**Background**

People who cannot walk to the bathroom, at home or in a nursing ward, need a toilet at the bedside. We want a bedside commode chair: a chair with arms and a back, a toilet seat, and a pail that a carer empties. With the pail out, it should also stand over an ordinary toilet as a raised seat. It is a cheap product, sold on price. We expect to make 60,000 a year.

**Goals**

- Carry a user of 159 kg (1,560 N) on the seat, 780 N pressed down on either arm, and 250 N leaning on the back.
- Last five years at eight uses a day.
- Stay upright when the user presses straight down on one arm or sits on the seat's front edge.
- Lowest seat height 480 mm or less, at least 130 mm of height adjustment in steps of 30 mm or less, without tools.
- At least 390 mm clear between the arms; seat opening at least 180 x 200 mm.
- A covered pail of 7 litres or more, lifted out upward.
- The seat closes when not in use, and whatever closes it stays open by itself.

**Constraints**

- Floor space at most 700 mm wide and 520 mm deep at every height.
- Mass under 6 kg.
- Fits over a toilet whose rim is up to 420 mm high and 400 mm wide; anything in the cistern's way comes off without tools.
- Withstands urine, disinfectant and wet floors. Seat parts come off by hand for cleaning.
- The maker cuts, forms, machines, welds and finishes metal, and buys from moulders of plastic and rubber, foundries, upholsterers, wire formers and fastener wholesalers.

## Design

## What the chair has to carry

The seat takes 1,560 N. If the user sits to one corner, I allow half of that, 780 N, on one leg. Eight uses a day for five years is 14,600 sittings, so welds near the seat are a fatigue question as well as a strength one.

Rising is the risky moment, because the user presses on the arms. The feet must therefore stand outside the arms and the front edge of the seat. I lean the legs 3.5° sideways and splay them 4.5° fore and aft. At the lowest setting the soles bear up to 272 mm from the centreline, with the pads' outer edges at 262 mm. They bear up to 186 mm in front of the middle, with the seat's front edge at 172 mm. Longer legs only widen this base.

## Choices that set the layout

| Question | Taken | Alternative | Why it loses |
|---|---|---|---|
| Frame metal | S355 steel | Aluminium 6061 | In the same sizes the cross tubes see 131 MPa beside welds; welded 6061 yields there at about 115 MPa |
| Arms and legs | One inverted U a side | Separate arms fixed to four legs | Four more joints in the path of the 780 N push |
| Seat support | Front, rear and both sides | Front and rear only | Each side of the ring spans 321 mm: 780 x 321 / 4 over about 630 mm³ is 100 MPa, and PP yields near 30 |
| Pail support | Two V-shaped rails | Two straight rails | Straight rails lie under the pail's rim, where the seat cannot reach them, and do not locate the pail fore and aft |
| Leg height | Sleeves with snap buttons | Screw feet | 130 mm at 1.75 mm a turn is 74 turns on each leg |

## Two rails that hold both pail and seat

Each rail is a V pointing outward, welded under both cross tubes. The four straights lie 134.5 mm from the pail's axis and leave it 1 mm of play. The points stand 158 mm out, beyond the pail's rim at 141 mm and its ears at 147.5 mm, so a foot under each side of the seat can stand on them. The ribs under the ring stay 17 mm above the rim and 8 mm above the folded handle and its lugs, so body weight is meant to bypass the pail. I estimate that the seat sags 4 to 7 mm at full load; with the ring 4 mm lower it could press on the handle, whose grip already lies on the pail's rim. Whether the seat stays clear is to be tested.

I estimate up to 630 N on each rail. Half of it, 315 N at each weld, acts 104 mm sideways from the weld: 33 N·m. With the fore-and-aft share I estimate 39 N·m, and 39,000 / 201 mm³ is about 195 MPa in 12.7 mm rod. For a fillet weld of class 50 that gives 2,000,000 x (50 / 195)³, about 34,000 sittings. Solid rod also needs no end caps.

The cross tubes are 22.2 mm with a 2 mm wall. To be cautious I put a quarter of the user's weight, 390 N, at each rail weld, 198 mm from the leg; the stress is 390 x 198 / 589 = 131 MPa. A 1.2 mm wall would give 196 MPa at the same welds.

## Seat and lid turn on the frame itself

The rear cross tube is the hinge pin, which saves separate hinges. The seat's clamps wrap more than 220° of it and the lid's about 240°, so both are meant to snap on and pull off by hand. The lid's clamps sit outside the seat's. Open at 95°, the lid leans on the backrest with its centre of mass over 40 mm behind the hinge, and so stays open.

## Legs that lengthen without tools

A 25.4 mm sleeve slides on the 22.2 mm leg with 0.8 mm of play before coating. A collar with a 22.7 mm bore takes up part of that. Seven holes at 25.4 mm give 152.4 mm of travel, and 84 mm of leg is still inside at full height. The 8 mm button's straight shank passes right through the sleeve's wall, so it works in shear: 780 N / 50 mm² = 16 MPa. Its spring carries no body weight.

## A back that comes off by hand

The backrest is one tube with its ends pressed flat and bolted behind the rear legs with wing nuts. At 250 N each end bends with 125 N x 138 mm, which over 145 mm³ is 119 MPa; I estimate 225 MPa at the edge of the hole. This sets the 3 mm wall: pressed from a 1.2 mm tube, the ends would see about 675 MPa.

## Materials and processes at 60,000 a year

| Pieces | Material | Process, and what it asks of the shape |
|---|---|---|
| Side frames | S355 tube, 22.2 x 1.2 mm | Pierced straight, then bent at 45 mm radius; once bent, the button holes face each other 351 mm apart, with the other leg in a drill's way |
| Cross tubes | S355 tube, 22.2 x 2 mm | Sawn and notched to the legs; vented for welding |
| Rails | S355 rod, 12.7 mm | One bend, notched ends, one shape for both sides |
| Backrest | S355 tube, 22.2 x 3 mm | Bent, pressed, pierced; no weld |
| Sleeves | S355 tube, 25.4 x 1.2 mm | Sawn and pierced; play left for powder |
| Seat, lid, bucket, cover | PP | Injection moulded: draft, thin ribs, side cores for clamps and lug holes |
| Arm pads, collars | HDPE | Injection moulded; the pads have generous draft for grain and for a warning in raised letters |
| Foot tips | EPDM | Compression moulded, undersize bore |
| Bail | Hard-drawn spring steel wire | Formed and zinc plated; ends hooked once in the lugs |
| Bail grip | PP | Sawn from a slit profile |

All the steel tube and rod is powder coated. I buy the snap buttons with their springs, the M6 x 40 square-neck bolts, wing nuts, 4.2 x 16 screws and 25 mm washers.

## Order of assembly

1. Weld the cross tubes between the side frames and the rails under them, against a gauge for the pail. Coat.
2. Screw on the arm pads.
3. Press a snap button into each leg.
4. Lay a washer in each tip, push the sleeve in and snap on the collar; then press the button and slide the sleeve onto the leg.
5. Bolt on the backrest.
6. Spring the bail into the bucket's lugs, hook its ends, snap on the grip, cover the bucket and hang it in.
7. Snap on the seat, then the lid.

## Check against the brief

| Target | Verdict |
|---|---|
| 1,560 N on the seat | Missed by my high estimate. Small spots of the seat may reach 26 to 35 MPa against PP's 30; they must be thickened until the high estimate is below 30 too. Where and by how much is to be worked out, then tested |
| 780 N on an arm | To be tested. The arm tube sees 780 x 290 / 4 / 394 = 143 MPa. With ribs 1.9 mm thick at the root, the pad might take a lasting set from about 720 N; they are 2.4 mm, which by proportion gives 720 x 2.4 / 1.9 = 909 N |
| 250 N on the back | To be tested. The pressed ends hold by calculation, at about 225 MPa against 355, but the bolt's grip across a hollow leg is unproven |
| 14,600 sittings | To be tested; about 34,000 estimated at the rail welds |
| Upright under a straight push or front-edge sitting | Met, by 10 mm at the arms and 14 mm at the front |
| Seat height | Met: 440 to 592 mm, in 25 mm steps, no tools |
| Clear width; opening | Met: 434 mm; 206 x 230 mm |
| Pail | Met: about 8.8 litres, covered, lifts out upward |
| Seat closes; lid stays open | Met with the backrest on; with it off, over a toilet, the lid has nothing of the chair's to lean on and is best pulled off |
| Floor space | Met: 610 x 463 mm at full height |
| Mass under 6 kg | Missed: 6.8 kg, of which about 5.3 kg is steel tube and rod |
| Over a toilet | Met: two steps up, the rails clear the floor by 438 mm, and the legs stand 486 mm apart at the rim. There is no splash guard |
| Cleaning; wet use | Seat and lid pull off by hand: not shown. The mouths of their clamps are 1.4 and 2.6 mm narrower than the tube; the pull this takes is to be worked out, then tried. Resistance to urine and disinfectant, rust inside the tubes and the tips' grip on wet floors: to be tested |
| Low price | Not costed; parts, moulds and labour must be priced before release |

The extra mass lies in the solid rails and thicker walls. More than 0.8 kg must come out, first from the backrest, whose 3 mm wall only the pressed ends need; where the rest comes from is to be worked out. Other weak spots remain:

- Nothing stops a sleeve from being pulled off past its last hole or fitted upside down. With its button in no hole, at any height, a leg can slide in under the user. Only a warning guards against this: both flanks of each arm pad say, in raised letters 6 mm high, "Check before sitting: all 4 buttons must stand out". The letters are cut in the mould, so they cannot peel off, and like the grain they have no shape in the model. A warning is not enough, so this hazard stays open: each leg still needs a guide that keeps the sleeve from turning, so that the button finds the next hole, and stops at the first hole and the last. Holes placed alike from both ends would let a sleeve be fitted either way up. None of this is in the model yet.
- The catch of the collars and of the seat's clamps needs a trial.
- Narrow pockets at the seat's side feet need a rinse or a brush.
- The seat is up to 6.3 mm thick where the side feet's walls cross, and may show sink.
- The arm pads' ribs are nearly as thick at the root as the 2.5 mm skin above them. They may show sink too, which the grain hides only in part. Whether these ribs and the seat's crossings can be thinned is to be worked out with the moulders before the moulds are cut.

## Thin spots in the seat, legs that can slip, and 0.8 kg too much

The model that follows still has the seat without its thicker spots, the legs without guides and stops, and the backrest at its full weight. The first two hold up its release. So does the mass, unless the buyer will take 6.8 kg.

design.py (build123d, millimetres) builds the pieces and their assembly, and ends with product, the parts list, where each made piece names the folder of its shop programs. Its other words: bodies: what moves as one, the first standing still; joins: how the copies of a body hold; joints: a tree, each at 0 in the pose drawn; after: joints that move first; holds_by: the pair that keeps a setting, or hand, or load; lifted: off the floor for this move; flexible: thin and springy; stops: copies that meet at the end of a range; order: each copy with the way it comes from, and how far; show: about six seconds of the product at work; set: formed after fitting; comes_out: pulls right out; flexes: a piece that bends as the hinge; seat: steadied by a rider; carries: the load of its use; yearly: how many are made in a year; spec: the ratings, loads, sizes and flows of such a product; turn: leaves its place by turning; aside: pushed off its place meanwhile.

FILE: design.py
"""Bedside commode chair: welded tube frame, telescoping legs, snap-on seat and lid, covered bucket."""
from functools import cache
from math import acos, cos, degrees, pi, radians, sin, sqrt, tan

from build123d import *


# Frame
TUBE_D = 22.2  # 7/8 in steel tube
TUBE_WALL, CROSS_WALL = 1.2, 2
TUBE_R = TUBE_D / 2
BEND_R = 45
ARM_X, ARM_Z = 240, 600  # axis of the arm tube
ARM_HALF = 145  # middle of the arm to the axis of a leg
LEAN, SPLAY = 3.5, 4.5  # the legs stand out sideways, and fore and aft
LEG_L = ARM_Z / cos(radians(LEAN)) / cos(radians(SPLAY))  # arm to floor; heights on a leg are taken along it from the floor
LEG_END = 56
CROSS_Z = 404
CROSS_X = ARM_X + (ARM_Z - CROSS_Z) * tan(radians(LEAN))
CROSS_Y = ARM_HALF + (ARM_Z - CROSS_Z) / cos(radians(LEAN)) * tan(radians(SPLAY))
NOTCH_D, NOTCH_TIP = 7 / 8 * 25.4, 5  # the hole saw; a cross tube ends so far short of the leg's axis. The weld beads have no shape of their own
VENT_D, VENT_FROM_END = 3, 70  # under each closed tube, for welding and washing

# Bucket rails
RAIL_D = 12.7  # 1/2 in steel rod; with the seat's side feet each carries up to 630 N
RAIL_REACH, RAIL_ANGLE, RAIL_BEND_R = 134.5, 34, 20  # a V: its straights from the bucket's axis, their slant, the bend between them
RAIL_PAST, RAIL_DROP = 4, 5  # its end runs past the cross tube's axis, and hangs below that tube
RAIL_Z = CROSS_Z - TUBE_R - RAIL_DROP + RAIL_D / 2

# Legs
SLEEVE_D, SLEEVE_WALL = 25.4, 1.2  # 1 in steel tube
SLEEVE_TOP = 292
HOLES, HOLE_PITCH, HOLE_D = 7, 25.4, 8.5
BUTTON_AT = 75
BUTTON_D, BUTTON_STAND, BUTTON_NOSE = 8, 5, 2.8  # the straight shank passes right through the sleeve's wall
BUTTON_HOLE = 8.5  # 8.3 when coated
BUTTON_PRESS = 8  # degrees that its leaf bends to let the sleeve go
LEAF_W, LEAF_T, LEAF_L = 10, 0.6, 45
COLLAR_D, COLLAR_H = 29.8, 20
COLLAR_LIP, COLLAR_BORE = 2, 22.7  # slides on the coated 7/8 in tube
NIB_DOWN, NIB_H, NIB_HOLE = 11, 0.5, 5  # two nibs in the collar snap into the sleeve
TIP_H, TIP_TOP_D, TIP_FOOT_D, TIP_FLANK_R = 42, 31, 38.5, 260
TIP_RECESS_R, TIP_RECESS = 8, 2  # in the sole
TIP_BORE, TIP_FLOOR = 24.4, 7  # socket for 1 in tube
WASHER_D, WASHER_HOLE, WASHER_T = 25, 6.4, 1.5
TILT = degrees(acos(ARM_Z / LEG_L))

# Arm pads; heights from the axis of the arm tube
PAD_ROWS = [(3, 215.5, 43), (9.5, 218, 45), (35, 199, 36)]  # height, length, width: lower edge, widest line, top
PAD_ROUND = 9  # the leather grain and the raised warning on the flanks are cut in the cavity and have no shape of their own
PAD_WALL = 2.5
PAD_SCREW_Y, PAD_SCREW_HOLE, PAD_HEAD_HOLE = 76, 4.8, 8.5  # the head passes the tube's lower wall and clamps the upper one
SCREW_D, SCREW_L, SCREW_POINT, SCREW_HEAD_D, SCREW_HEAD_H = 4.2, 16, 3.4, 8, 3.5
SCREW_SEAT = sqrt((TUBE_R - TUBE_WALL) ** 2 - SCREW_HEAD_D ** 2 / 4)
PAD_BOSS_D, PAD_PILOT, PAD_RIB = 8.4, 3.3, 2
PAD_RIBS, PAD_RIB_PITCH = 9, PAD_SCREW_Y / 4

# Seat; from the hinge axis. An egg is: y of its widest line, half width, length in front of that line, length behind it
SEAT_EGG = (-164, 162, 168.5, 200)
OPENING_EGG = (-162, 103, 117, 113)
SEAT_LOW, SEAT_TOP = 18, 36  # high enough for the loaded ring to clear the bucket's folded bail
SEAT_EDGE, OPENING_EDGE = (24, 14.5, 11), (24, 12.5, 11)  # width of the slope, height of its knee, radius there
SEAT_CROWN = 50
LIP_DROP = 4.5  # a drip lip round the opening
SEAT_WALL = 4
SEAT_RIB, RIB_LOW = 2.7, 20
RING_RIB_AT = 0.6  # share of the way from opening to edge: outside the bucket's mouth, with room to wipe on both sides
CROSS_RIB_ANGLE = 45  # about the bucket's axis
SIDE_FOOT_X, SIDE_FOOT_KNEE = 150.5, 10  # its inner face, outside the bucket's ears and bail at any turn, and the radius above it
SIDE_FOOT_L, SIDE_FOOT_WEBS = 42, 3
SIDE_CRADLE, CRADLE_TILT = 4, 3  # its inner lip reaches so far below the rail's crown; the hollow rises toward its ends, so that its middle bears first
FOOT_WALL, CRADLE, CRADLE_PLAY = 3.6, 2.5, 0.3  # the front feet are hollowed so deep to the tube; each hollow is so much wider in radius for the coat
BLOCK_X, BLOCK_L, BLOCK_REAR, BLOCK_ROUND = 112, 75, 18, 17.5  # the hinge block
BLOCK_RIBS_X, BLOCK_RIB_Y, BLOCK_RIB_L = (-50, -17, 17, 50), 4, 33
FEET_X, FOOT_FRONT, FOOT_L, FOOT_RIB_L = (-48, 0, 48), 3, 11, 120  # the front feet begin so far before the tube's axis
CLAMP_BORE = 22.5  # runs on the coated 7/8 in tube
CLAMP_MOUTH, CLAMP_WALL, CLAMP_REACH = 20.8, 2.8, 10
SEAT_CLAMP_X = 72  # its inner end, beside the rail, which keeps the seat centred

# Lid; from the hinge axis, shut
LID_EGG = (-158, 163, 192, 470)
LID_REAR, LID_CORNER = 26, 12
LID_WALL, LID_RIB = 2.4, 1.6
LID_LOW, LID_FACE = 30.5, SEAT_TOP + 0.2  # the rim's edge, the inner face
LID_MARGIN, LID_DISH = 22, 2
LID_CLAMP_W, LID_JAW, JAW_FLARE = 24, 4.8, 2.5
LID_MOUTH = 19.6
LID_CLAMP_X = BLOCK_X + 1 + LID_CLAMP_W / 2  # beside the seat's block, which keeps the lid centred
TAB_X, TAB_Y, TAB_ANGLE = 124.3, -276.8, 56
TAB_L, TAB_T, TAB_LOW = 28, LID_WALL, 24.5
RINGS = [(0, -291), (-93, -256), (93, -256), (-116, -82), (116, -82)]  # ejector marks
RING_D = 11
LID_OPEN = 95

# Backrest
BACK_LOW, BOLT_AT, FLAT_TOP, BACK_KNEE = 445, 477, 490, 534  # along the rear leg
BACK_WALL = 3  # doubled, it carries the lean at the bolts
FLAT_T, FLAT_W, FLAT_RUN_OUT = 2 * BACK_WALL, pi * (TUBE_D - BACK_WALL) / 2 + BACK_WALL, 1.2 * TUBE_D  # the ends are pressed flat, not cupped
BACK_X, BACK_Z = 232, 613
BACK_Y = CROSS_Y + (LID_FACE + LID_WALL + TUBE_R - (BACK_Z - CROSS_Z) * cos(radians(LID_OPEN))) / sin(radians(LID_OPEN))  # the open lid leans on it
BOLT_D, BOLT_L, BOLT_HOLE, BOLT_SQUARE = 6, 40, 6.6, 6.8  # M6 square neck bolt, finger tight across the hollow upright
BOLT_HEAD_D, BOLT_HEAD_H, BOLT_NECK = 13.5, 3.3, 2.4
NUT_SPAN, NUT_H, NUT_BOSS_D, NUT_BOSS_H, NUT_WING = 33, 17, 13, 8, 2.3
NUT_TURN = 45

# Bucket; heights from the edge of its rim, which rests on the rails
BUCKET_Z = RAIL_Z + RAIL_D / 2
BUCKET_TURN = -9
BUCKET_R, BUCKET_DEPTH, BUCKET_TAPER, BUCKET_ROUND = 127.5, 196, 3.7, 11
BUCKET_WALL = 1.8
RIM_R, RIM_H = 141, 6
EAR_R, EAR_ANGLE, EAR_ROUND = 147.5, 18, 4  # flush with the rim, so that the bucket seats at any turn
LUG_X, LUG_T, LUG_W, LUG_HOLE, LUG_RIB = 140, 3, 14, 4.5, 1.6
BAIL_D, BAIL_R, BAIL_BEND_R = 3.5, 147, 7
BAIL_START, BAIL_SHOULDER = 3, 60  # degrees from a lug to where the bow joins its circle, and leaves it
HOOK_X, HOOK_L = 132.5, 14  # the bail's ends are turned up behind the lugs
BAIL_GRIP_Y, BAIL_SHOULDER_R = 136, 60  # the straight that carries the grip, and the bend into it
GRIP_D, GRIP_SLIT, GRIP_L = 9, 3, 82
BAIL_Z = RIM_H + GRIP_D / 2
COVER_WALL = 1.8
COVER_LINE = [(0, 9.5), (29.5, 9.5), (30.5, -8), (52, -8), (55, 4), (64, 4), (119, -11), (123.5, -11), (124.6, 0), (130, 0)]  # radius, height of the mid-wall
COVER_RADII = [4, 2, 3, 2, 20, 10, 2, 2]

DRAFT, PIN_DRAFT = 1, 0.55
UP = (Align.CENTER, Align.CENTER, Align.MIN)
DOWN = (Align.CENTER, Align.CENTER, Align.MAX)

# Places. A leg's origin is on the floor, its z runs up the leg, its -y faces the other leg of the side frame
SIDES = [Pos(side * ARM_X, 0, ARM_Z) * Rot(0, -side * LEAN, 0) for side in (1, -1)]
SIDE_LEGS = [Rot(0, 0, turn) * Pos(0, ARM_HALF, 0) * Rot(SPLAY, 0, 0) * Pos(0, 0, -LEG_L) for turn in (180, 0)]  # front, rear
LEGS = [side * leg for side in SIDES for leg in SIDE_LEGS]
REAR_LEGS = LEGS[1::2]
CROSS_PLACES = [Rot(0, 0, turn) * Pos(0, CROSS_Y, CROSS_Z) * Rot(SPLAY, 0, 0) for turn in (180, 0)]
HINGE = Pos(0, CROSS_Y, CROSS_Z)
BUCKET_PLACE = Pos(0, 0, BUCKET_Z) * Rot(0, 0, BUCKET_TURN)
FORWARD = Rot(90, 0, 0)  # turns z to -y


def spot(place, x=0, y=0, z=0):
    return (place * Pos(x, y, z)).position


def way(place, x=0, y=0, z=0):
    return spot(place, x, y, z) - place.position


def slope(angle):
    return tan(radians(angle))


def polar(radius, angle):
    return radius * cos(radians(angle)), radius * sin(radians(angle))


def both_sides(part):
    return [part, part.mirror(Plane.YZ)]


def bent_tube(path, d, wall=0):
    """A tube, or a wire, along a path."""
    with BuildPart() as tube:
        with BuildSketch(Plane(path @ 0, z_dir=path % 0)):
            Circle(d / 2)
            if wall:
                Circle(d / 2 - wall, mode=Mode.SUBTRACT)
        sweep(path=path)
    return tube.part


SIDE_CORNERS = [spot(SIDE_LEGS[0], z=LEG_END), spot(SIDE_LEGS[0], z=LEG_L), spot(SIDE_LEGS[1], z=LEG_L), spot(SIDE_LEGS[1], z=LEG_END)]


def make_side_frame():
    with BuildLine() as path:
        FilletPolyline(*SIDE_CORNERS, radius=BEND_R)
    bolt = SIDE_LEGS[1] * Pos(0, 0, BOLT_AT) * FORWARD
    with BuildPart() as frame:
        add(bent_tube(path.wire(), TUBE_D, TUBE_WALL))
        with Locations(*[leg * Pos(0, 0, BUTTON_AT) * FORWARD for leg in SIDE_LEGS]):
            Cylinder(BUTTON_HOLE / 2, TUBE_D, align=UP, mode=Mode.SUBTRACT)
        with Locations((0, -PAD_SCREW_Y), (0, PAD_SCREW_Y)):
            Cylinder(PAD_SCREW_HOLE / 2, TUBE_D, align=UP, mode=Mode.SUBTRACT)
            Cylinder(PAD_HEAD_HOLE / 2, TUBE_D, align=DOWN, mode=Mode.SUBTRACT)
        with Locations(bolt):
            Cylinder(BOLT_SQUARE / 2, 2 * TUBE_D, mode=Mode.SUBTRACT)
            Box(BOLT_SQUARE, BOLT_SQUARE, TUBE_D, align=UP, mode=Mode.SUBTRACT)  # takes the bolt's square neck
    return frame.part


NOTCHES = [Pos(side * CROSS_X, 0, 0) * Rot(0, -side * LEAN, 0) for side in (1, -1)]
CROSS_VENT = Pos(CROSS_X - VENT_FROM_END, 0, 0)


def make_cross_tube():
    with BuildPart() as tube:
        with BuildSketch(Plane.YZ):
            Circle(TUBE_R)
            Circle(TUBE_R - CROSS_WALL, mode=Mode.SUBTRACT)
        extrude(amount=CROSS_X - NOTCH_TIP, both=True)
        with Locations(*NOTCHES):
            Cylinder(NOTCH_D / 2, 2 * TUBE_D, mode=Mode.SUBTRACT)
        with Locations(CROSS_VENT):
            Cylinder(VENT_D / 2, TUBE_D, align=DOWN, mode=Mode.SUBTRACT)
    return tube.part


RAIL_APEX = RAIL_REACH / cos(radians(RAIL_ANGLE))
RAIL_POINT = RAIL_APEX + RAIL_BEND_R - RAIL_BEND_R / cos(radians(RAIL_ANGLE))  # the middle of its bend
RAIL_STRAIGHT = CROSS_Y / cos(radians(RAIL_ANGLE)) + RAIL_PAST
RAIL_ENDS = [Pos(RAIL_APEX, 0, 0) * Rot(0, 0, turn) * Pos(0, RAIL_STRAIGHT, 0) for turn in (180 - RAIL_ANGLE, RAIL_ANGLE)]
RAIL_CORNERS = [spot(RAIL_ENDS[0]), Vector(RAIL_APEX, 0, 0), spot(RAIL_ENDS[1])]
RAIL_NOTCHES = [Pos(RAIL_APEX - CROSS_Y * slope(RAIL_ANGLE), side * CROSS_Y, CROSS_Z - RAIL_Z) * Rot(0, 90, 0) for side in (-1, 1)]


def rail_rod(d):
    with BuildLine() as path:
        FilletPolyline(*RAIL_CORNERS, radius=RAIL_BEND_R)
    return bent_tube(path.wire(), d)


def make_rail():
    """A V whose straights carry the bucket and whose point carries the seat; its notched ends are welded all round under the cross tubes."""
    with BuildPart() as rail:
        add(rail_rod(RAIL_D))
        with Locations(*RAIL_NOTCHES):
            Cylinder(NOTCH_D / 2, 2 * TUBE_D, mode=Mode.SUBTRACT)
    return rail.part


BACK_CORNERS = [*[spot(REAR_LEGS[0], 0, TUBE_D, z) for z in (BACK_LOW, BACK_KNEE)], Vector(BACK_X, BACK_Y, BACK_Z),
                Vector(-BACK_X, BACK_Y, BACK_Z), *[spot(REAR_LEGS[1], 0, TUBE_D, z) for z in (BACK_KNEE, BACK_LOW)]]
BACK_HOLES = [leg * Pos(0, TUBE_R, BOLT_AT) * FORWARD for leg in REAR_LEGS]
BACK_VENT = Pos(0, BACK_Y, BACK_Z)


def pressed_end():
    """An end of the backrest, pressed shut to the side of the upright."""
    with BuildPart() as end:
        for inset, mode in ((0, Mode.ADD), (BACK_WALL, Mode.SUBTRACT)):
            with BuildSketch(Plane.XY.offset(FLAT_TOP)), Locations((0, TUBE_R + BACK_WALL)):
                SlotOverall(FLAT_W - 2 * inset, max(FLAT_T - 2 * inset, 0.1))
            with BuildSketch(Plane.XY.offset(FLAT_TOP + FLAT_RUN_OUT)), Locations((0, TUBE_D)):
                SlotOverall(TUBE_D - 2 * inset - 0.1, TUBE_D - 2 * inset - 0.3)
            loft(ruled=True, mode=mode)
        with BuildSketch(Plane.XY.offset(BACK_LOW)), Locations((0, TUBE_R + BACK_WALL)):
            SlotOverall(FLAT_W, FLAT_T)
        extrude(amount=FLAT_TOP - BACK_LOW)
    return end.part


def make_backrest():
    """One tube, whose flattened ends are bolted behind the uprights."""
    ends = [spot(leg, 0, TUBE_D, FLAT_TOP + FLAT_RUN_OUT) for leg in REAR_LEGS]
    with BuildLine() as path:
        FilletPolyline(ends[0], *BACK_CORNERS[1:-1], ends[1], radius=BEND_R)
    with BuildPart() as back:
        add(bent_tube(path.wire(), TUBE_D, BACK_WALL))
        with Locations(*REAR_LEGS):
            add(pressed_end())
        with Locations(*BACK_HOLES):
            Cylinder(BOLT_HOLE / 2, TUBE_R, align=DOWN, mode=Mode.SUBTRACT)
        with Locations(BACK_VENT):
            Cylinder(VENT_D / 2, TUBE_D, align=DOWN, mode=Mode.SUBTRACT)
    return back.part


SLEEVE_END = TIP_FLOOR + WASHER_T
SLEEVE_HOLES = [BUTTON_AT + k * HOLE_PITCH for k in range(HOLES)]


def make_sleeve():
    with BuildPart() as sleeve:
        with BuildSketch(Plane.XY.offset(SLEEVE_END)):
            Circle(SLEEVE_D / 2)
            Circle(SLEEVE_D / 2 - SLEEVE_WALL, mode=Mode.SUBTRACT)
        extrude(amount=SLEEVE_TOP - SLEEVE_END)
        with Locations(*[Pos(0, 0, z) * FORWARD for z in SLEEVE_HOLES]):
            Cylinder(HOLE_D / 2, SLEEVE_D, align=UP, mode=Mode.SUBTRACT)
        with Locations((0, 0, SLEEVE_TOP - NIB_DOWN)):
            Cylinder(NIB_HOLE / 2, 2 * SLEEVE_D, rotation=(0, 90, 0), mode=Mode.SUBTRACT)
    return sleeve.part


def make_collar():
    """Snaps on the sleeve's top, z = 0; its lip guides the leg."""
    low, seat, outer = COLLAR_LIP - COLLAR_H, SLEEVE_D / 2 - 0.05, COLLAR_D / 2
    with BuildPart() as collar:
        with BuildSketch(Plane.XZ) as section:
            Polygon((seat - low * slope(0.55), low), (outer, low), (outer - COLLAR_H * slope(DRAFT), COLLAR_LIP), (COLLAR_BORE / 2, COLLAR_LIP), (COLLAR_BORE / 2 + 0.05, 0), (seat, 0), align=None)
            fillet(section.vertices().group_by(Axis.Y)[-1].sort_by(Axis.X)[-1], 1.4)
        revolve(axis=Axis.Z)
        with Locations((0, 0, -NIB_DOWN)), PolarLocations(SLEEVE_D / 2 - NIB_H, 2), Locations(Rot(0, 90, 0)):
            Cone(NIB_HOLE / 2 - 1, NIB_HOLE / 2 + 0.3, 3 * NIB_H, align=UP)
    return collar.part


TIP_EDGE = TIP_FOOT_D / 2 * slope(TILT)  # the sole is coned by the leg's tilt


def make_tip():
    bore, foot, top = TIP_BORE / 2, TIP_FOOT_D / 2, TIP_TOP_D / 2
    with BuildPart() as tip:
        with BuildSketch(Plane.XZ) as section:
            with BuildLine():
                Polyline((top, TIP_H), (bore, TIP_H), (bore, TIP_FLOOR), (0, TIP_FLOOR), (0, TIP_RECESS), (TIP_RECESS_R - 1, TIP_RECESS),
                         (TIP_RECESS_R, TIP_RECESS_R * slope(TILT)), (foot, TIP_EDGE))
                RadiusArc((foot, TIP_EDGE), (top, TIP_H), -TIP_FLANK_R)
            make_face()
            fillet(section.vertices().group_by(Axis.Y)[-1], 1)
        revolve(axis=Axis.Z)
    return tip.part


def pad_body(inset, rows):
    with BuildPart() as body:
        for z, length, width in rows:
            with BuildSketch(Plane.XY.offset(z)):
                RectangleRounded(width - 2 * inset, length - 2 * inset, PAD_ROUND + 2 - inset)
        loft(ruled=True)
        fillet(body.faces().sort_by(Axis.Z)[-1].edges(), PAD_ROUND - inset)
    return body.part


def make_pad():
    """A hollow cap that straddles the arm tube."""
    (low, length, width), (widest, *_), (top, *upper) = PAD_ROWS
    ceiling = top - PAD_WALL
    with BuildPart() as room:  # ribs and bosses
        add(pad_body(PAD_WALL, [(low, length + 0.6, width + 0.6), (widest + 1, length, width), (ceiling, *upper)]))
        with BuildSketch(Plane.XY.offset(ceiling)), GridLocations(0, PAD_RIB_PITCH, 1, PAD_RIBS):
            Rectangle(width + 10, PAD_RIB + 0.4)
        extrude(amount=low - ceiling, taper=0.6, mode=Mode.SUBTRACT)
        with BuildSketch(Plane.XY.offset(ceiling)), Locations((0, -PAD_SCREW_Y), (0, PAD_SCREW_Y)):
            Circle(PAD_BOSS_D / 2 + 0.2)
        extrude(amount=low - ceiling, taper=0.6, mode=Mode.SUBTRACT)
    with BuildPart() as pad:
        add(pad_body(0, PAD_ROWS))
        add(room.part, mode=Mode.SUBTRACT)
        Cylinder(TUBE_R, 2 * length, rotation=(90, 0, 0), mode=Mode.SUBTRACT)
        with Locations((0, -PAD_SCREW_Y), (0, PAD_SCREW_Y)):
            Cone(PAD_PILOT / 2 + 0.2, PAD_PILOT / 2 - 0.14, ceiling, align=UP, mode=Mode.SUBTRACT)
    return pad.part


def egg(sizes, inset, z, rear=None):
    """An oval of tangent arcs; with rear, cut off square there, with round corners."""
    y, half, *lengths = sizes
    with BuildSketch(Plane.XY.offset(z)) as plan:
        with BuildLine():
            for sign, length in zip((-1, 1), lengths):
                nose = half * (half / length) ** 0.7
                flank = (half ** 2 + (length - nose) ** 2 - nose ** 2) / (2 * (half - nose))
                angle = sign * degrees(acos((flank - half) / (flank - nose)))
                CenterArc((half - flank, y), flank - inset, 0, angle)
                CenterArc((0, y + sign * (length - nose)), nose - inset, angle, sign * 180 - 2 * angle)
                CenterArc((flank - half, y), flank - inset, 180, -angle)
        make_face()
        if rear:
            split(bisect_by=Plane.XZ.offset(inset - rear))
            fillet(plan.vertices().group_by(Axis.Y)[-1], max(LID_CORNER - inset, 3))
    return plan.sketch.face()


def egg_body(sizes, rows, rear=None):
    """Through rows of (inset, z, radius of the blend there)."""
    with BuildPart() as body:
        loft([egg(sizes, inset, z, rear) for inset, z, _ in rows], ruled=True)
        for _, z, radius in rows:
            if radius:
                fillet(body.edges().filter_by(Plane.XY).filter_by_position(Axis.Z, z - 0.01, z + 0.01), radius)
    return body.part


def seat_body(wall):
    """The seat's outer shape, or the room one wall inside it."""
    (wide, rise, radius), top = SEAT_EDGE, SEAT_TOP - wall
    return egg_body(SEAT_EGG, [(wall, SEAT_LOW, 0), (wall + 0.4, SEAT_LOW + rise - wall, radius - wall), (wide, top, SEAT_CROWN - wall)])


def opening_body(wall):
    (wide, rise, radius), top = OPENING_EDGE, SEAT_TOP - wall
    flare = (SEAT_TOP - SEAT_LOW - rise) / wide
    return egg_body(OPENING_EGG, [(-wall, SEAT_LOW, 0), (-wall - 0.4, SEAT_LOW + rise - wall * (1 - flare), radius - wall), (-wide - 2, top + 2 * flare, 0)])

def rib(length, width, top, bottom, draft=0.5):
    """A drafted rib that hangs from top; length along x and width are those at its root."""
    with BuildPart() as part:
        with BuildSketch(Plane.XY.offset(top)):
            Rectangle(length, width)
        extrude(amount=bottom - top, taper=draft)
    return part.part


RING_RIB_EGG = [a + (b - a) * RING_RIB_AT for a, b in zip(OPENING_EGG, SEAT_EGG)]


def ring_rib():
    outer, inner = [egg_body(RING_RIB_EGG, [(side * SEAT_RIB / 2, RIB_LOW, 0), (side * (SEAT_RIB / 2 + 0.2), SEAT_TOP, 0)]) for side in (-1, 1)]
    return split(outer - inner, Plane.XZ.offset(CLAMP_R - 1))

def side_foot():
    """A closed box under the seat's edge that straddles the point of a rail; its inner wall ends in the lip that takes the ring's outward thrust."""
    bottom, root = RAIL_Z + RAIL_D / 2 - SIDE_CRADLE - CROSS_Z, FOOT_WALL + 0.4
    skirt, inside = [egg_body(SEAT_EGG, [(inset + draft, bottom, 0), (inset, SEAT_LOW, 0)]) for inset, draft in ((0, 0.3), (SEAT_WALL, -0.3))]
    with BuildPart() as foot:
        with BuildSketch(Plane.XY.offset(SEAT_TOP)), Locations((0, -CROSS_Y)):
            with Locations((RIM_R, 0)), GridLocations(0, SIDE_FOOT_L - root, 1, 2):
                Rectangle(OPENING_EGG[1], root)  # the end walls run on as ribs across the ring
            with Locations((RING_RIB_EGG[1] - 1, 0)), GridLocations(0, (SIDE_FOOT_L - root) / (SIDE_FOOT_WEBS + 1), 1, SIDE_FOOT_WEBS):
                Rectangle(OPENING_EGG[1], root, align=(Align.MIN, Align.CENTER))  # the webs between them, as far as the ring rib
            with Locations((SIDE_FOOT_X + FOOT_WALL / 2, 0)):
                Rectangle(root, SIDE_FOOT_L)
        extrude(amount=bottom - SEAT_TOP, taper=PIN_DRAFT)
        add(inside + seat_body(SEAT_WALL), mode=Mode.INTERSECT)
        add(opening_body(SEAT_WALL), mode=Mode.SUBTRACT)
        add((skirt - inside) & Pos(RIM_R, -CROSS_Y) * rib(OPENING_EGG[1], SIDE_FOOT_L, SEAT_TOP, bottom, PIN_DRAFT))
        with BuildSketch(Plane.XZ.offset(CROSS_Y)) as knee:
            Polygon((0, RIB_LOW), (0, bottom), *[(SIDE_FOOT_X - 0.2 + (SEAT_TOP - z) * slope(PIN_DRAFT), z) for z in (bottom, RIB_LOW)], align=None)
            fillet(knee.vertices().group_by(Axis.Y)[-1].sort_by(Axis.X)[-1], SIDE_FOOT_KNEE)
        extrude(amount=SIDE_FOOT_L, both=True, mode=Mode.SUBTRACT)
        with Locations(Pos(RAIL_POINT, -CROSS_Y, RAIL_Z - CROSS_Z - CRADLE_PLAY) * Rot(0, CRADLE_TILT, 0) * Pos(-RAIL_POINT, 0)):
            add(rail_rod(RAIL_D + 2 * CRADLE_PLAY), mode=Mode.SUBTRACT)
    return foot.part


CLAMP_R = CLAMP_BORE / 2 + CLAMP_WALL


def hinge_block(wall):
    """The flat deck behind the ring, which rounds down at the rear; or the room under it."""
    with BuildPart() as block:
        with BuildSketch(Plane.XY.offset(SEAT_LOW)), Locations((0, BLOCK_REAR - wall)):
            Rectangle(2 * (BLOCK_X - wall), BLOCK_L, align=(Align.CENTER, Align.MAX))
        extrude(amount=SEAT_TOP - SEAT_LOW - wall, taper=DRAFT)
        fillet(block.edges().group_by(Axis.Z)[-1].sort_by(Axis.Y)[-1], BLOCK_ROUND - wall)
    return block.part


def clamp_bore(inner_x):
    """The side pin that forms a clamp, drafted outward from the clamp's inner end."""
    with BuildPart() as bore:
        with Locations(Plane.YZ.offset(inner_x - 1)):
            Cone(CLAMP_BORE / 2, CLAMP_BORE / 2 + SEAT_EGG[1] * slope(PIN_DRAFT), SEAT_EGG[1], align=UP)
    return bore.part


def clamp_mouth(width):
    """The flared way into a clamp, from below."""
    half, flare = width / 2, CLAMP_BORE / 2 + 0.5
    with BuildPart() as mouth:
        with BuildSketch(Plane.YZ):
            Polygon((half - 0.1, 0), (0.1 - half, 0), (-half, -5), (-flare, -CLAMP_REACH - 1), (flare, -CLAMP_REACH - 1), (half, -5), align=None)
        extrude(amount=LID_EGG[1], both=True)
    return mouth.part


def clamp_pockets():
    """Cored from the side, in front of and behind the web over a seat clamp."""
    ceiling, rear, round_r = SEAT_TOP - SEAT_WALL, BLOCK_REAR - SEAT_WALL - 0.3, BLOCK_ROUND - SEAT_WALL
    with BuildPart() as pockets:
        with BuildSketch(Plane.YZ.offset(BLOCK_X + 1)) as section:
            Polygon((-CLAMP_BORE / 2, ceiling), (-CLAMP_BORE / 2, 0), (CLAMP_BORE / 2 - 1, 4), (rear, 11), (rear, ceiling), align=None)
            fillet(section.vertices().group_by(Axis.Y)[-1].sort_by(Axis.X)[-1], round_r)
            Circle(CLAMP_R, mode=Mode.SUBTRACT)
            Rectangle(SEAT_RIB, 2 * SEAT_TOP, mode=Mode.SUBTRACT)
            fillet(section.vertices().group_by(Axis.Y)[0] + section.vertices().group_by(Axis.Y)[1], 1)
        extrude(amount=SEAT_CLAMP_X + SEAT_RIB - BLOCK_X - 1, taper=0.6)
    return pockets.part


@cache
def make_seat():
    clamp_w, front_y, ring = BLOCK_X - SEAT_CLAMP_X, -2 * CROSS_Y, ring_rib()
    with BuildPart() as room:  # the ribbed underside
        add(seat_body(SEAT_WALL))
        split(bisect_by=Plane.XZ.offset(CLAMP_R - 1))
        add(hinge_block(SEAT_WALL))
        add([opening_body(SEAT_WALL), ring], mode=Mode.SUBTRACT)
        with Locations((0, -CROSS_Y)), PolarLocations(0, 2):
            with Locations(*[Rot(0, 0, side * CROSS_RIB_ANGLE) * Pos(RIM_R, 0) for side in (1, -1)]):
                add(rib(OPENING_EGG[1], SEAT_RIB + 0.3, SEAT_TOP, RIB_LOW), mode=Mode.SUBTRACT)
        with Locations((0, CLAMP_WALL / 2 - CLAMP_R)):
            add(rib(2 * BLOCK_X, CLAMP_WALL + 0.3, SEAT_TOP, SEAT_LOW), mode=Mode.SUBTRACT)
        with Locations(*[(x, front_y) for x in FEET_X]):
            add(rib(FOOT_WALL + 0.4, FOOT_RIB_L, SEAT_TOP, RIB_LOW), mode=Mode.SUBTRACT)
        with Locations(*[(x, BLOCK_RIB_Y) for x in BLOCK_RIBS_X]):
            add(rib(SEAT_RIB, BLOCK_RIB_L, SEAT_TOP, SEAT_LOW), mode=Mode.SUBTRACT)
        with Locations(*[(side * (SEAT_CLAMP_X + clamp_w / 2), BLOCK_RIB_Y) for side in (1, -1)]):
            add(rib(clamp_w + 0.6, BLOCK_RIB_L, SEAT_TOP, SEAT_LOW, DRAFT), mode=Mode.SUBTRACT)
    with BuildPart() as clamp:
        with BuildSketch(Plane.YZ.offset(SEAT_CLAMP_X)):
            Polygon((-CLAMP_R, SEAT_LOW), (0.4 - CLAMP_R, -CLAMP_REACH), (CLAMP_R - 0.4, -CLAMP_REACH), (CLAMP_R - 0.2, 3), (BLOCK_REAR - 0.5, 10), (BLOCK_REAR, SEAT_LOW), align=None)
        extrude(amount=clamp_w)
        with Locations((SEAT_CLAMP_X + clamp_w / 2, 0)):
            add(rib(clamp_w, 4 * CLAMP_R, SEAT_LOW, -CLAMP_REACH, DRAFT), mode=Mode.INTERSECT)
        add([clamp_bore(SEAT_CLAMP_X), clamp_mouth(CLAMP_MOUTH)], mode=Mode.SUBTRACT)
    with BuildPart() as seat:
        add(seat_body(0))
        split(bisect_by=Plane.XZ.offset(CLAMP_R))
        add(hinge_block(0))
        add(opening_body(0), mode=Mode.SUBTRACT)
        add(room.part, mode=Mode.SUBTRACT)
        add(both_sides(side_foot()))
        with Locations(*[(x, front_y - FOOT_FRONT + FOOT_L / 2) for x in FEET_X]):
            add(rib(FOOT_WALL, FOOT_L, RIB_LOW, TUBE_R - CRADLE, DRAFT))  # these stand on the front tube
        with Locations((0, front_y, -CRADLE_PLAY)):
            Cylinder(TUBE_R + CRADLE_PLAY, 2 * BLOCK_X, rotation=(0, 90, 0), mode=Mode.SUBTRACT)
        add(egg_body(OPENING_EGG, [(0.2 - SEAT_WALL, SEAT_LOW - LIP_DROP, 0), (-SEAT_WALL, SEAT_LOW, 0)]))
        add(egg_body(OPENING_EGG, [(-0.2, SEAT_LOW - LIP_DROP, 0), (0, SEAT_LOW, 0)]), mode=Mode.SUBTRACT)
        add(both_sides(clamp.part))
        add(both_sides(clamp_pockets()), mode=Mode.SUBTRACT)
    return seat.part


@cache
def make_lid():
    top, root = LID_FACE + LID_WALL, LID_FACE + 0.3
    with BuildPart() as clamp:
        with Locations(*[(LID_CLAMP_X, side * (LID_MOUTH + LID_JAW - 0.8) / 2) for side in (1, -1)]):
            add(rib(LID_CLAMP_W, LID_JAW, root, -CLAMP_REACH))
        with Locations((LID_CLAMP_X, 0)):
            add(rib(LID_RIB, LID_MOUTH + 1, root, 7))  # webs that bear on the tube
            add(rib(LID_CLAMP_W, LID_RIB, root, 7))
        with Locations((LID_CLAMP_X, 0.4 - LID_MOUTH / 2 - LID_JAW)):
            add(rib(LID_CLAMP_W - 0.6, 2 * JAW_FLARE, root, root - 2 * JAW_FLARE, 25))  # the root of the front jaw
        add([clamp_bore(LID_CLAMP_X - LID_CLAMP_W / 2), clamp_mouth(LID_MOUTH)], mode=Mode.SUBTRACT)
    with BuildPart() as lid:
        add(egg_body(LID_EGG, [(0, LID_LOW, 0), (0.2, top - LID_DISH - 0.2, 3.4), (LID_MARGIN, top, 0)], LID_REAR))
        add(egg_body(LID_EGG, [(LID_WALL, LID_LOW, 0), (LID_WALL + 0.2, LID_FACE - LID_DISH, 1), (LID_MARGIN, LID_FACE, 0)], LID_REAR), mode=Mode.SUBTRACT)
        add(both_sides(clamp.part))
        with Locations(*[Pos(side * TAB_X, TAB_Y) * Rot(0, 0, side * TAB_ANGLE) for side in (1, -1)]):
            add(rib(TAB_L, TAB_T, LID_FACE - LID_DISH + 0.5, TAB_LOW, DRAFT))  # these flank the seat and keep the shut lid centred
        with BuildSketch(Plane.XY.offset(LID_FACE)), Locations(*RINGS):
            Circle(RING_D / 2)
            Circle(RING_D / 2 - 1, mode=Mode.SUBTRACT)
        extrude(amount=0.3, mode=Mode.SUBTRACT)
    return lid.part


def lug_holes():
    with BuildPart() as holes:
        with Locations(*[(side * (LUG_X + 25), 0, BAIL_Z) for side in (1, -1)]):
            Cylinder(LUG_HOLE / 2, 50 + LUG_T + 1, rotation=(0, 90, 0))
    return holes.part


@cache
def make_bucket():
    w, foot = BUCKET_WALL, BUCKET_R - BUCKET_DEPTH * slope(BUCKET_TAPER)
    with BuildSketch() as plan:
        with BuildLine():
            ends = [Vector(EAR_R, 0).rotate(Axis.Z, side * EAR_ANGLE) for side in (-1, 1)]
            roots = [Vector(BUCKET_R, 0).rotate(Axis.Z, side * (EAR_ANGLE + 8)) for side in (-1, 1)]
            ThreePointArc(ends[0], (EAR_R, 0), ends[1])
            Polyline(ends[0], *roots, ends[1])
        make_face()
        fillet(plan.vertices().group_by(Axis.X)[-1], EAR_ROUND)
    with BuildPart() as ear:
        extrude(plan.sketch, amount=RIM_H, dir=(0, 0, 1), taper=2)
        Cylinder(RIM_R - 2 * w, RIM_H, align=UP, mode=Mode.SUBTRACT)
    with BuildPart() as hollow:  # opens the ear into the channel under the rim
        extrude(offset(plan.sketch, -w, kind=Kind.INTERSECTION, mode=Mode.PRIVATE), amount=RIM_H - w, dir=(0, 0, 1), taper=2)
        Cylinder(RIM_R - 3 * w, RIM_H, align=UP, mode=Mode.SUBTRACT)
    with BuildPart() as lug:
        with BuildSketch(Plane.XY.offset(RIM_H - 1)), Locations((LUG_X, 0)):
            Rectangle(LUG_T, LUG_W)
        extrude(amount=BAIL_Z + LUG_HOLE - RIM_H + 1, taper=DRAFT)
        fillet(lug.edges().group_by(Axis.Z)[-1].filter_by(Axis.X), 5)
        with Locations(((BUCKET_R + EAR_R - w) / 2, 0)), GridLocations(0, LUG_W, 1, 3):
            add(rib(EAR_R - BUCKET_R, LUG_RIB, RIM_H - w / 2, 0, DRAFT))  # these carry the lug's pull to the wall
    with BuildPart() as bucket:
        with BuildSketch(Plane.XZ):
            with BuildLine():
                FilletPolyline((0, w / 2 - BUCKET_DEPTH), (foot - w / 2, w / 2 - BUCKET_DEPTH), (BUCKET_R - w / 2 + RIM_H * slope(BUCKET_TAPER), RIM_H - w / 2),
                               (RIM_R - w / 2 - 0.2, RIM_H - w / 2), (RIM_R - w / 2, -0.5), radius=[BUCKET_ROUND, 1.5, 1.5])
            trace(line_width=w)
            with Locations((RIM_R, 0)):
                Rectangle(4 * w, w, align=(Align.CENTER, Align.MAX), mode=Mode.SUBTRACT)  # squares the rim's edge
        revolve(axis=Axis.Z)
        with PolarLocations(0, 2):
            add(ear.part)
            add(hollow.part, mode=Mode.SUBTRACT)
            add(lug.part)
        add(lug_holes(), mode=Mode.SUBTRACT)
    return bucket.part


def make_cover():
    with BuildPart() as cover:
        with BuildSketch(Plane.XZ):
            with BuildLine():
                FilletPolyline(*[(r, z + COVER_WALL / 2) for r, z in COVER_LINE], radius=COVER_RADII)
            trace(line_width=COVER_WALL)
        revolve(axis=Axis.Z)
    return cover.part


BAIL_SWEEP = (BAIL_SHOULDER - BAIL_START) / 2
BAIL_BOW = [(BAIL_R / cos(radians(BAIL_START)), 0), polar(BAIL_R / cos(radians(BAIL_SWEEP)), -BAIL_START - BAIL_SWEEP),
            ((BAIL_R - BAIL_GRIP_Y * sin(radians(BAIL_SHOULDER))) / cos(radians(BAIL_SHOULDER)), -BAIL_GRIP_Y)]
BAIL_BOW_RADII = [BAIL_BEND_R, BAIL_R, BAIL_SHOULDER_R]


def bail_line(half, radii):
    """The corners and radii of the whole wire, from those of its right half."""
    return [Vector(x, y) for x, y in half] + [Vector(-x, y) for x, y in half[::-1]], radii + radii[::-1]


def bail_wire(corners, radii):
    with BuildLine() as path:
        FilletPolyline(*corners, radius=radii)
    return bent_tube(path.wire(), BAIL_D)


def make_bail():
    """Its straight ends are sprung into the lugs from outside, then bent up into hooks."""
    return bail_wire(*bail_line([(HOOK_X, -HOOK_L), (HOOK_X, 0), *BAIL_BOW], [BAIL_BEND_R, *BAIL_BOW_RADII]))


def make_grip():
    with BuildPart() as grip:
        with BuildSketch(Plane.YZ):
            Circle(GRIP_D / 2)
            Circle(BAIL_D / 2, mode=Mode.SUBTRACT)
            Rectangle(GRIP_D, GRIP_SLIT, align=(Align.MAX, Align.CENTER), mode=Mode.SUBTRACT)  # snaps over the wire; carried, the slit is on top
        extrude(amount=GRIP_L / 2, both=True)
    return grip.part


# Bought parts
LEAF_SEAT = sqrt((TUBE_D - 2 * TUBE_WALL) ** 2 - LEAF_W ** 2) / 2 + 0.2  # the leaf's edges press into the leg's bore
LEAF_FLAT = BUTTON_D / 2 + 2
LEAF_BACK = LEAF_FLAT + LEAF_T / 2 - LEAF_L


def make_button_spring():
    """As fitted: the leg's axis is x, the button points up z."""
    z = LEAF_SEAT - LEAF_T / 2
    with BuildPart() as spring:
        with BuildSketch(Plane.XZ):
            with BuildLine():
                FilletPolyline((LEAF_FLAT, z), (-LEAF_FLAT, z), (LEAF_BACK, 2.4), (LEAF_BACK, -2.4), (-LEAF_FLAT, -z), (LEAF_FLAT, -z), radius=1.8)
            trace(line_width=LEAF_T)
        extrude(amount=LEAF_W / 2, both=True)
        Cylinder(BUTTON_D / 4, TUBE_R, align=UP, mode=Mode.SUBTRACT)
    return spring.part


def make_button():
    with BuildPart() as button:
        with Locations((0, 0, LEAF_SEAT)):
            Cylinder(BUTTON_D / 2, TUBE_R + BUTTON_STAND - LEAF_SEAT, align=UP)
            Cylinder(BUTTON_D / 4, LEAF_T, align=DOWN)
        with Locations((0, 0, LEAF_SEAT - LEAF_T)):
            Cylinder(0.3 * BUTTON_D, 0.7, align=DOWN)  # riveted through the leaf
        fillet(button.faces().sort_by(Axis.Z)[-1].edges(), BUTTON_NOSE)
    return button.part


def make_bolt():
    dome = (BOLT_HEAD_D ** 2 / 4 + BOLT_HEAD_H ** 2) / (2 * BOLT_HEAD_H)
    with BuildPart() as bolt:
        with Locations((0, 0, BOLT_HEAD_H - dome)):
            Sphere(dome)
        split(bisect_by=Plane.XY)
        Box(BOLT_D + 0.2, BOLT_D + 0.2, BOLT_NECK, align=DOWN)
        Cylinder(BOLT_D / 2, BOLT_L, align=DOWN)
        chamfer(bolt.edges().sort_by(Axis.Z)[0], 0.6)
    return bolt.part


def make_wing_nut():
    with BuildPart() as nut:
        with BuildSketch(Plane.XZ):
            with Locations((NUT_SPAN / 2 - 0.3 * NUT_H, 0.7 * NUT_H)):
                Circle(0.3 * NUT_H)
            Polygon((0, 1), (NUT_BOSS_D / 2, 1), (NUT_SPAN / 2 - 2, 0.5 * NUT_H), (NUT_SPAN / 2 - 9, 0.85 * NUT_H), (BOLT_D / 2 + 1, NUT_BOSS_H - 1), align=None)
            mirror(about=Plane.YZ)
        extrude(amount=NUT_WING / 2, both=True)
        Cone(NUT_BOSS_D / 2, NUT_BOSS_D / 2 - 1.5, NUT_BOSS_H, align=UP)
        Cylinder(BOLT_D / 2, 2 * NUT_H, mode=Mode.SUBTRACT)
    return nut.part


def make_pad_screw():
    with BuildPart() as screw:
        Cylinder(SCREW_HEAD_D / 2, SCREW_HEAD_H, align=UP)
        fillet(screw.edges().sort_by(Axis.Z)[-1], 1.5)
        Cylinder(SCREW_D / 2, SCREW_L - SCREW_POINT, align=DOWN)
        with Locations((0, 0, -SCREW_L)):
            Cone(0.4, SCREW_D / 2, SCREW_POINT, align=UP)
    return screw.part


def make_washer():
    with BuildPart() as washer:
        Cylinder(WASHER_D / 2, WASHER_T, align=UP)
        Cylinder(WASHER_HOLE / 2, WASHER_T, align=UP, mode=Mode.SUBTRACT)
    return washer.part


BAIL_PLACE = BUCKET_PLACE * Pos(0, 0, BAIL_Z)
BUTTON_PLACES = [leg * Pos(0, 0, BUTTON_AT) * FORWARD * Rot(0, 0, -90) for leg in LEGS]

if __name__ == "__main__":
    side_frame, cross_tube, rail, pad, screw = make_side_frame(), make_cross_tube(), make_rail(), make_pad(), make_pad_screw()
    sleeve, collar, tip, washer = make_sleeve(), make_collar(), make_tip(), make_washer()
    bolt, nut, spring, button = make_bolt(), make_wing_nut(), make_button_spring(), make_button()
    assembly = Compound(children=[
        *[side * side_frame for side in SIDES],  # Side frame
        *[place * cross_tube for place in CROSS_PLACES],  # Cross tube
        *[Pos(0, 0, RAIL_Z) * Rot(0, 0, turn) * rail for turn in (0, 180)],  # Bucket rail
        Location() * make_backrest(),  # Backrest-1
        *[leg * Pos(0, -TUBE_R, BOLT_AT) * FORWARD * bolt for leg in REAR_LEGS],  # Backrest bolt
        *[leg * Pos(0, TUBE_R + FLAT_T, BOLT_AT) * Rot(-90, 0, NUT_TURN) * nut for leg in REAR_LEGS],  # Wing nut
        *[side * pad for side in SIDES],  # Arm pad
        *[side * Pos(0, y, SCREW_SEAT) * Rot(180, 0, 0) * screw for side in SIDES for y in (-PAD_SCREW_Y, PAD_SCREW_Y)],  # Pad screw
        *[place * spring for place in BUTTON_PLACES],  # Button spring
        *[place * button for place in BUTTON_PLACES],  # Push button
        *[leg * sleeve for leg in LEGS],  # Leg sleeve
        *[leg * Pos(0, 0, SLEEVE_TOP) * collar for leg in LEGS],  # Collar
        *[leg * tip for leg in LEGS],  # Foot tip
        *[leg * Pos(0, 0, TIP_FLOOR) * washer for leg in LEGS],  # Tip washer
        HINGE * make_seat(),  # Seat-1
        HINGE * Rot(-LID_OPEN, 0, 0) * make_lid(),  # Lid-1
        BUCKET_PLACE * make_bucket(),  # Bucket-1
        BUCKET_PLACE * Pos(0, 0, RIM_H) * make_cover(),  # Bucket cover-1
        BAIL_PLACE * make_bail(),  # Bail-1
        BAIL_PLACE * Pos(0, -BAIL_GRIP_Y, 0) * make_grip(),  # Bail grip-1
    ])

STEEL = {"material": "structural steel S355", "finish": "#9c9686 paint"}
GREY_PP = {"material": "PP", "finish": "#98989c plastic"}
SNAP_BUTTON = "tube snap button 8 mm, single, standing 5 mm, for 7/8 in tube, 20 N"
USER = 1560  # newtons, a user of 159 kg
TRAVEL = (HOLES - 1) * HOLE_PITCH
BUCKET_LIFT = BUCKET_DEPTH + 40
NUMBERED_LEGS = list(enumerate(LEGS, 1))
SEAT_UP = {"seat": LID_OPEN}

product = {
    "name": "Bedside commode chair",
    "yearly": 60000,

    "pieces": {
        "Side frame": {"folder": "side_frame", **STEEL},
        "Cross tube": {"folder": "cross_tube", **STEEL},
        "Bucket rail": {"folder": "bucket_rail", **STEEL},
        "Backrest": {"folder": "backrest", **STEEL},
        "Leg sleeve": {"folder": "leg_sleeve", **STEEL},
        "Collar": {"folder": "collar", "material": "HDPE", "finish": "#a8a8aa plastic"},
        "Foot tip": {"folder": "foot_tip", "material": "rubber EPDM", "finish": "#46464c rubber"},
        "Arm pad": {"folder": "arm_pad", "material": "HDPE", "finish": "#a09f9a plastic"},
        "Seat": {"folder": "seat", **GREY_PP},
        "Lid": {"folder": "lid", **GREY_PP},
        "Bucket": {"folder": "bucket", **GREY_PP},
        "Bucket cover": {"folder": "bucket_cover", **GREY_PP},
        "Bail": {"folder": "bail", "material": "spring steel", "finish": "zinc steel", "flexible": True, "set": True},  # hard-drawn wire
        "Bail grip": {"folder": "bail_grip", **GREY_PP},
        "Button spring": {"bought": SNAP_BUTTON, "material": "spring steel", "finish": "zinc steel", "grams": 4.3, "flexible": True},
        "Push button": {"bought": SNAP_BUTTON, "material": "steel", "finish": "brass", "grams": 2.5},  # brass plated; sold on its spring
        "Backrest bolt": {"bought": "cup head square neck bolt M6 x 40, small head and short neck, ISO 8678, zinc plated", "material": "zinc steel", "finish": "zinc steel", "grams": 10,
                          "threads": [{"male": True, "d": BOLT_D, "pitch": 1, "from": [0, 0, -BOLT_L], "to": [0, 0, 18 - BOLT_L]}]},
        "Wing nut": {"bought": "wing nut M6, German form, span 33, steel", "material": "mild steel", "finish": "bronze", "grams": 8.9,  # plated
                     "threads": [{"male": False, "d": BOLT_D, "pitch": 1, "from": [0, 0, 0], "to": [0, 0, NUT_BOSS_H]}]},
        "Pad screw": {"bought": "TAPPING 4.2x16"},
        "Tip washer": {"bought": "large or penny washer M6, 25 x 1.5, zinc steel", "material": "mild steel", "finish": "zinc steel", "grams": 5.4},
    },
    "bodies": {
        "frame": ["Side frame-1"],
        **{f"leg {n}": [f"{piece}-{n}" for piece in ("Leg sleeve", "Collar", "Foot tip", "Tip washer")] for n, _ in NUMBERED_LEGS},
        **{f"button {n}": [f"Push button-{n}"] for n, _ in NUMBERED_LEGS},
        "seat": ["Seat-1"], "lid": ["Lid-1"], "bucket": ["Bucket-1"], "cover": ["Bucket cover-1"], "bail": ["Bail-1", "Bail grip-1"],
    },
    "joins": [
        *[[f"Cross tube-{a}", f"{piece}-{b}", "weld"] for piece in ("Side frame", "Bucket rail") for a in (1, 2) for b in (1, 2)],  # MIG fillets
        *[[f"{piece}-{n}", f"Leg sleeve-{n}", join] for piece, join in (("Collar", "snap"), ("Foot tip", "press")) for n, _ in NUMBERED_LEGS],
        ["Bail grip-1", "Bail-1", "snap"], ["Seat-1", "Cross tube-2", "snap"], ["Lid-1", "Cross tube-2", "snap"],  # seat and lid still turn on the tube, and pull off for cleaning
    ],
    "joints": [
        {"name": "lid", "type": "hinge", "on": "frame", "moves": "lid", "at": spot(HINGE), "axis": [1, 0, 0], "range": [0, LID_OPEN], "holds_by": "hand"},
        {"name": "seat", "type": "hinge", "on": "frame", "moves": "seat", "at": spot(HINGE), "axis": [-1, 0, 0], "range": [0, LID_OPEN], "holds_by": "hand"},
        # Bucket and cover only rest by their weight: they can also turn and tilt as they are lifted out
        {"name": "bucket", "type": "slide", "on": "frame", "moves": "bucket", "at": spot(BUCKET_PLACE), "axis": [0, 0, 1], "range": [0, BUCKET_LIFT], "comes_out": True, "holds_by": "hand", "after": SEAT_UP},
        {"name": "cover", "type": "slide", "on": "bucket", "moves": "cover", "at": spot(BUCKET_PLACE), "axis": [0, 0, 1], "range": [0, 80], "comes_out": True, "holds_by": "hand", "after": SEAT_UP},
        {"name": "bail", "type": "hinge", "on": "bucket", "moves": "bail", "at": spot(BAIL_PLACE), "axis": way(BAIL_PLACE, x=-1), "range": [0, 180], "holds_by": "hand", "after": SEAT_UP},
        # A button's leaf bends along its length and has no pivot; a freed sleeve can also turn on its leg
        *[{"name": f"button {n}", "type": "hinge", "on": "frame", "moves": f"button {n}", "at": spot(place, LEAF_BACK, 0, TUBE_R - TUBE_WALL), "axis": way(place, y=1),
           "range": [0, BUTTON_PRESS], "flexes": f"Button spring-{n}"} for n, place in enumerate(BUTTON_PLACES, 1)],
        *[{"name": f"height {n}", "type": "slide", "on": "frame", "moves": f"leg {n}", "at": spot(leg, z=BUTTON_AT), "axis": way(leg, z=-1), "range": [0, TRAVEL],
           "comes_out": True, "lifted": True, "after": {f"button {n}": BUTTON_PRESS}, "holds_by": [f"Push button-{n}", f"Leg sleeve-{n}"]} for n, leg in NUMBERED_LEGS],
    ],
    "stops": [
        {"joint": "lid", "at": 0, "between": ["Lid-1", "Backrest-1"]},
        {"joint": "lid", "at": LID_OPEN, "between": ["Lid-1", "Seat-1"]},
        {"joint": "seat", "at": 0, "between": ["Seat-1", "Cross tube-1"]},
        {"joint": "seat", "at": LID_OPEN, "between": ["Seat-1", "Lid-1"]},
        {"joint": "bucket", "at": 0, "between": ["Bucket-1", "Bucket rail-1"]},
        {"joint": "cover", "at": 0, "between": ["Bucket cover-1", "Bucket-1"]},
        {"joint": "bail", "at": 0, "between": ["Bail grip-1", "Bucket-1"]},
        {"joint": "bail", "at": 180, "between": ["Bail grip-1", "Bucket-1"]},
    ],
    "order": [
        {"put": ["Side frame-1"]},
        {"put": ["Cross tube-1", "Cross tube-2"], "from": [-1, 0, 0], "travel": 40},
        {"put": ["Side frame-2"], "from": [-1, 0, 0], "travel": 40},
        {"put": ["Bucket rail-1", "Bucket rail-2"], "from": [0, 0, -1], "travel": 40},
        *[step for n, side in enumerate(SIDES, 1) for step in (
            {"put": [f"Arm pad-{n}"], "from": way(side, z=1), "travel": 40},
            {"put": [f"Pad screw-{2 * n - 1}", f"Pad screw-{2 * n}"], "from": way(side, z=-1), "travel": SCREW_L + TUBE_D + 5})],
        *[step for n, leg in NUMBERED_LEGS for step in (
            {"put": [f"Button spring-{n}", f"Push button-{n}"], "path": [way(leg, y=BUTTON_STAND + TUBE_WALL + 0.5), way(leg, z=-70)]},
            {"group": f"extension {n}", "steps": [
                {"put": [f"Foot tip-{n}"]},
                {"put": [f"Tip washer-{n}"], "from": way(leg, z=1), "travel": TIP_H},
                {"put": [f"Leg sleeve-{n}"], "from": way(leg, z=1), "travel": TIP_H},
                {"put": [f"Collar-{n}"], "from": way(leg, z=1), "travel": COLLAR_H + 5}]},
            {"put": [f"@extension {n}"], "from": way(leg, z=-1), "travel": SLEEVE_TOP, "aside": {f"Push button-{n}": way(leg, y=BUTTON_STAND)}})],
        {"put": ["Backrest-1"], "from": [0, 1, 0], "travel": 60},
        *[step for n, leg in enumerate(REAR_LEGS, 1) for step in (
            {"put": [f"Backrest bolt-{n}"], "from": way(leg, y=-1), "travel": BOLT_L + 10},
            {"put": [f"Wing nut-{n}"], "from": way(leg, y=1), "travel": 25})],
        {"group": "pail", "steps": [
            {"put": ["Bucket-1"]},
            {"put": ["Bail-1"], "from": [0, 0, 1], "travel": 30},  # its straight ends are spread 20 mm each and spring sideways into the lugs
            {"put": ["Bail grip-1"], "from": way(BAIL_PLACE, y=1), "travel": 20},
            {"put": ["Bucket cover-1"], "from": [0, 0, 1], "travel": 40}]},
        {"put": ["@pail"], "from": [0, 0, 1], "travel": BUCKET_LIFT},
        {"put": ["Seat-1"], "from": [0, 0, 1], "travel": 60},
        {"put": ["Lid-1"], "turn": {"at": spot(HINGE), "axis": [1, 0, 0], "angle": LID_OPEN}, "from": [0, 0, 1], "travel": 80},
    ],
    "show": [
        {"move": {"lid": LID_OPEN}, "seconds": 0.7},
        {"move": {"lid": 0}, "seconds": 0.7},
        {"move": {"seat": LID_OPEN}, "seconds": 0.7},
        {"move": {"bail": 90}, "seconds": 0.4},
        {"move": {"bucket": BUCKET_LIFT}, "seconds": 0.8},
        {"move": {"bucket": 0}, "seconds": 0.7},
        {"move": {"bail": 0}, "seconds": 0.3},
        {"move": {"seat": 0}, "seconds": 0.6},
        {"move": {f"button {n}": BUTTON_PRESS for n, _ in NUMBERED_LEGS}, "seconds": 0.2},
        {"move": {f"height {n}": TRAVEL for n, _ in NUMBERED_LEGS}, "seconds": 1},
        {"move": {f"button {n}": 0 for n, _ in NUMBERED_LEGS}, "seconds": 0.2},
    ],
    "carries": [{"on": ["Seat-1"], "newtons": USER}],
    "spec": {
        "grams": 6820,
        "loads": [*[{"on": f"Arm pad-{n}", "newtons": USER / 2, "way": [0, 0, -1]} for n in (1, 2)],
                  {"on": "Backrest-1", "newtons": 250, "way": [0, 1, 0], "at": [0, BACK_Y, BACK_Z]}],
    },
}
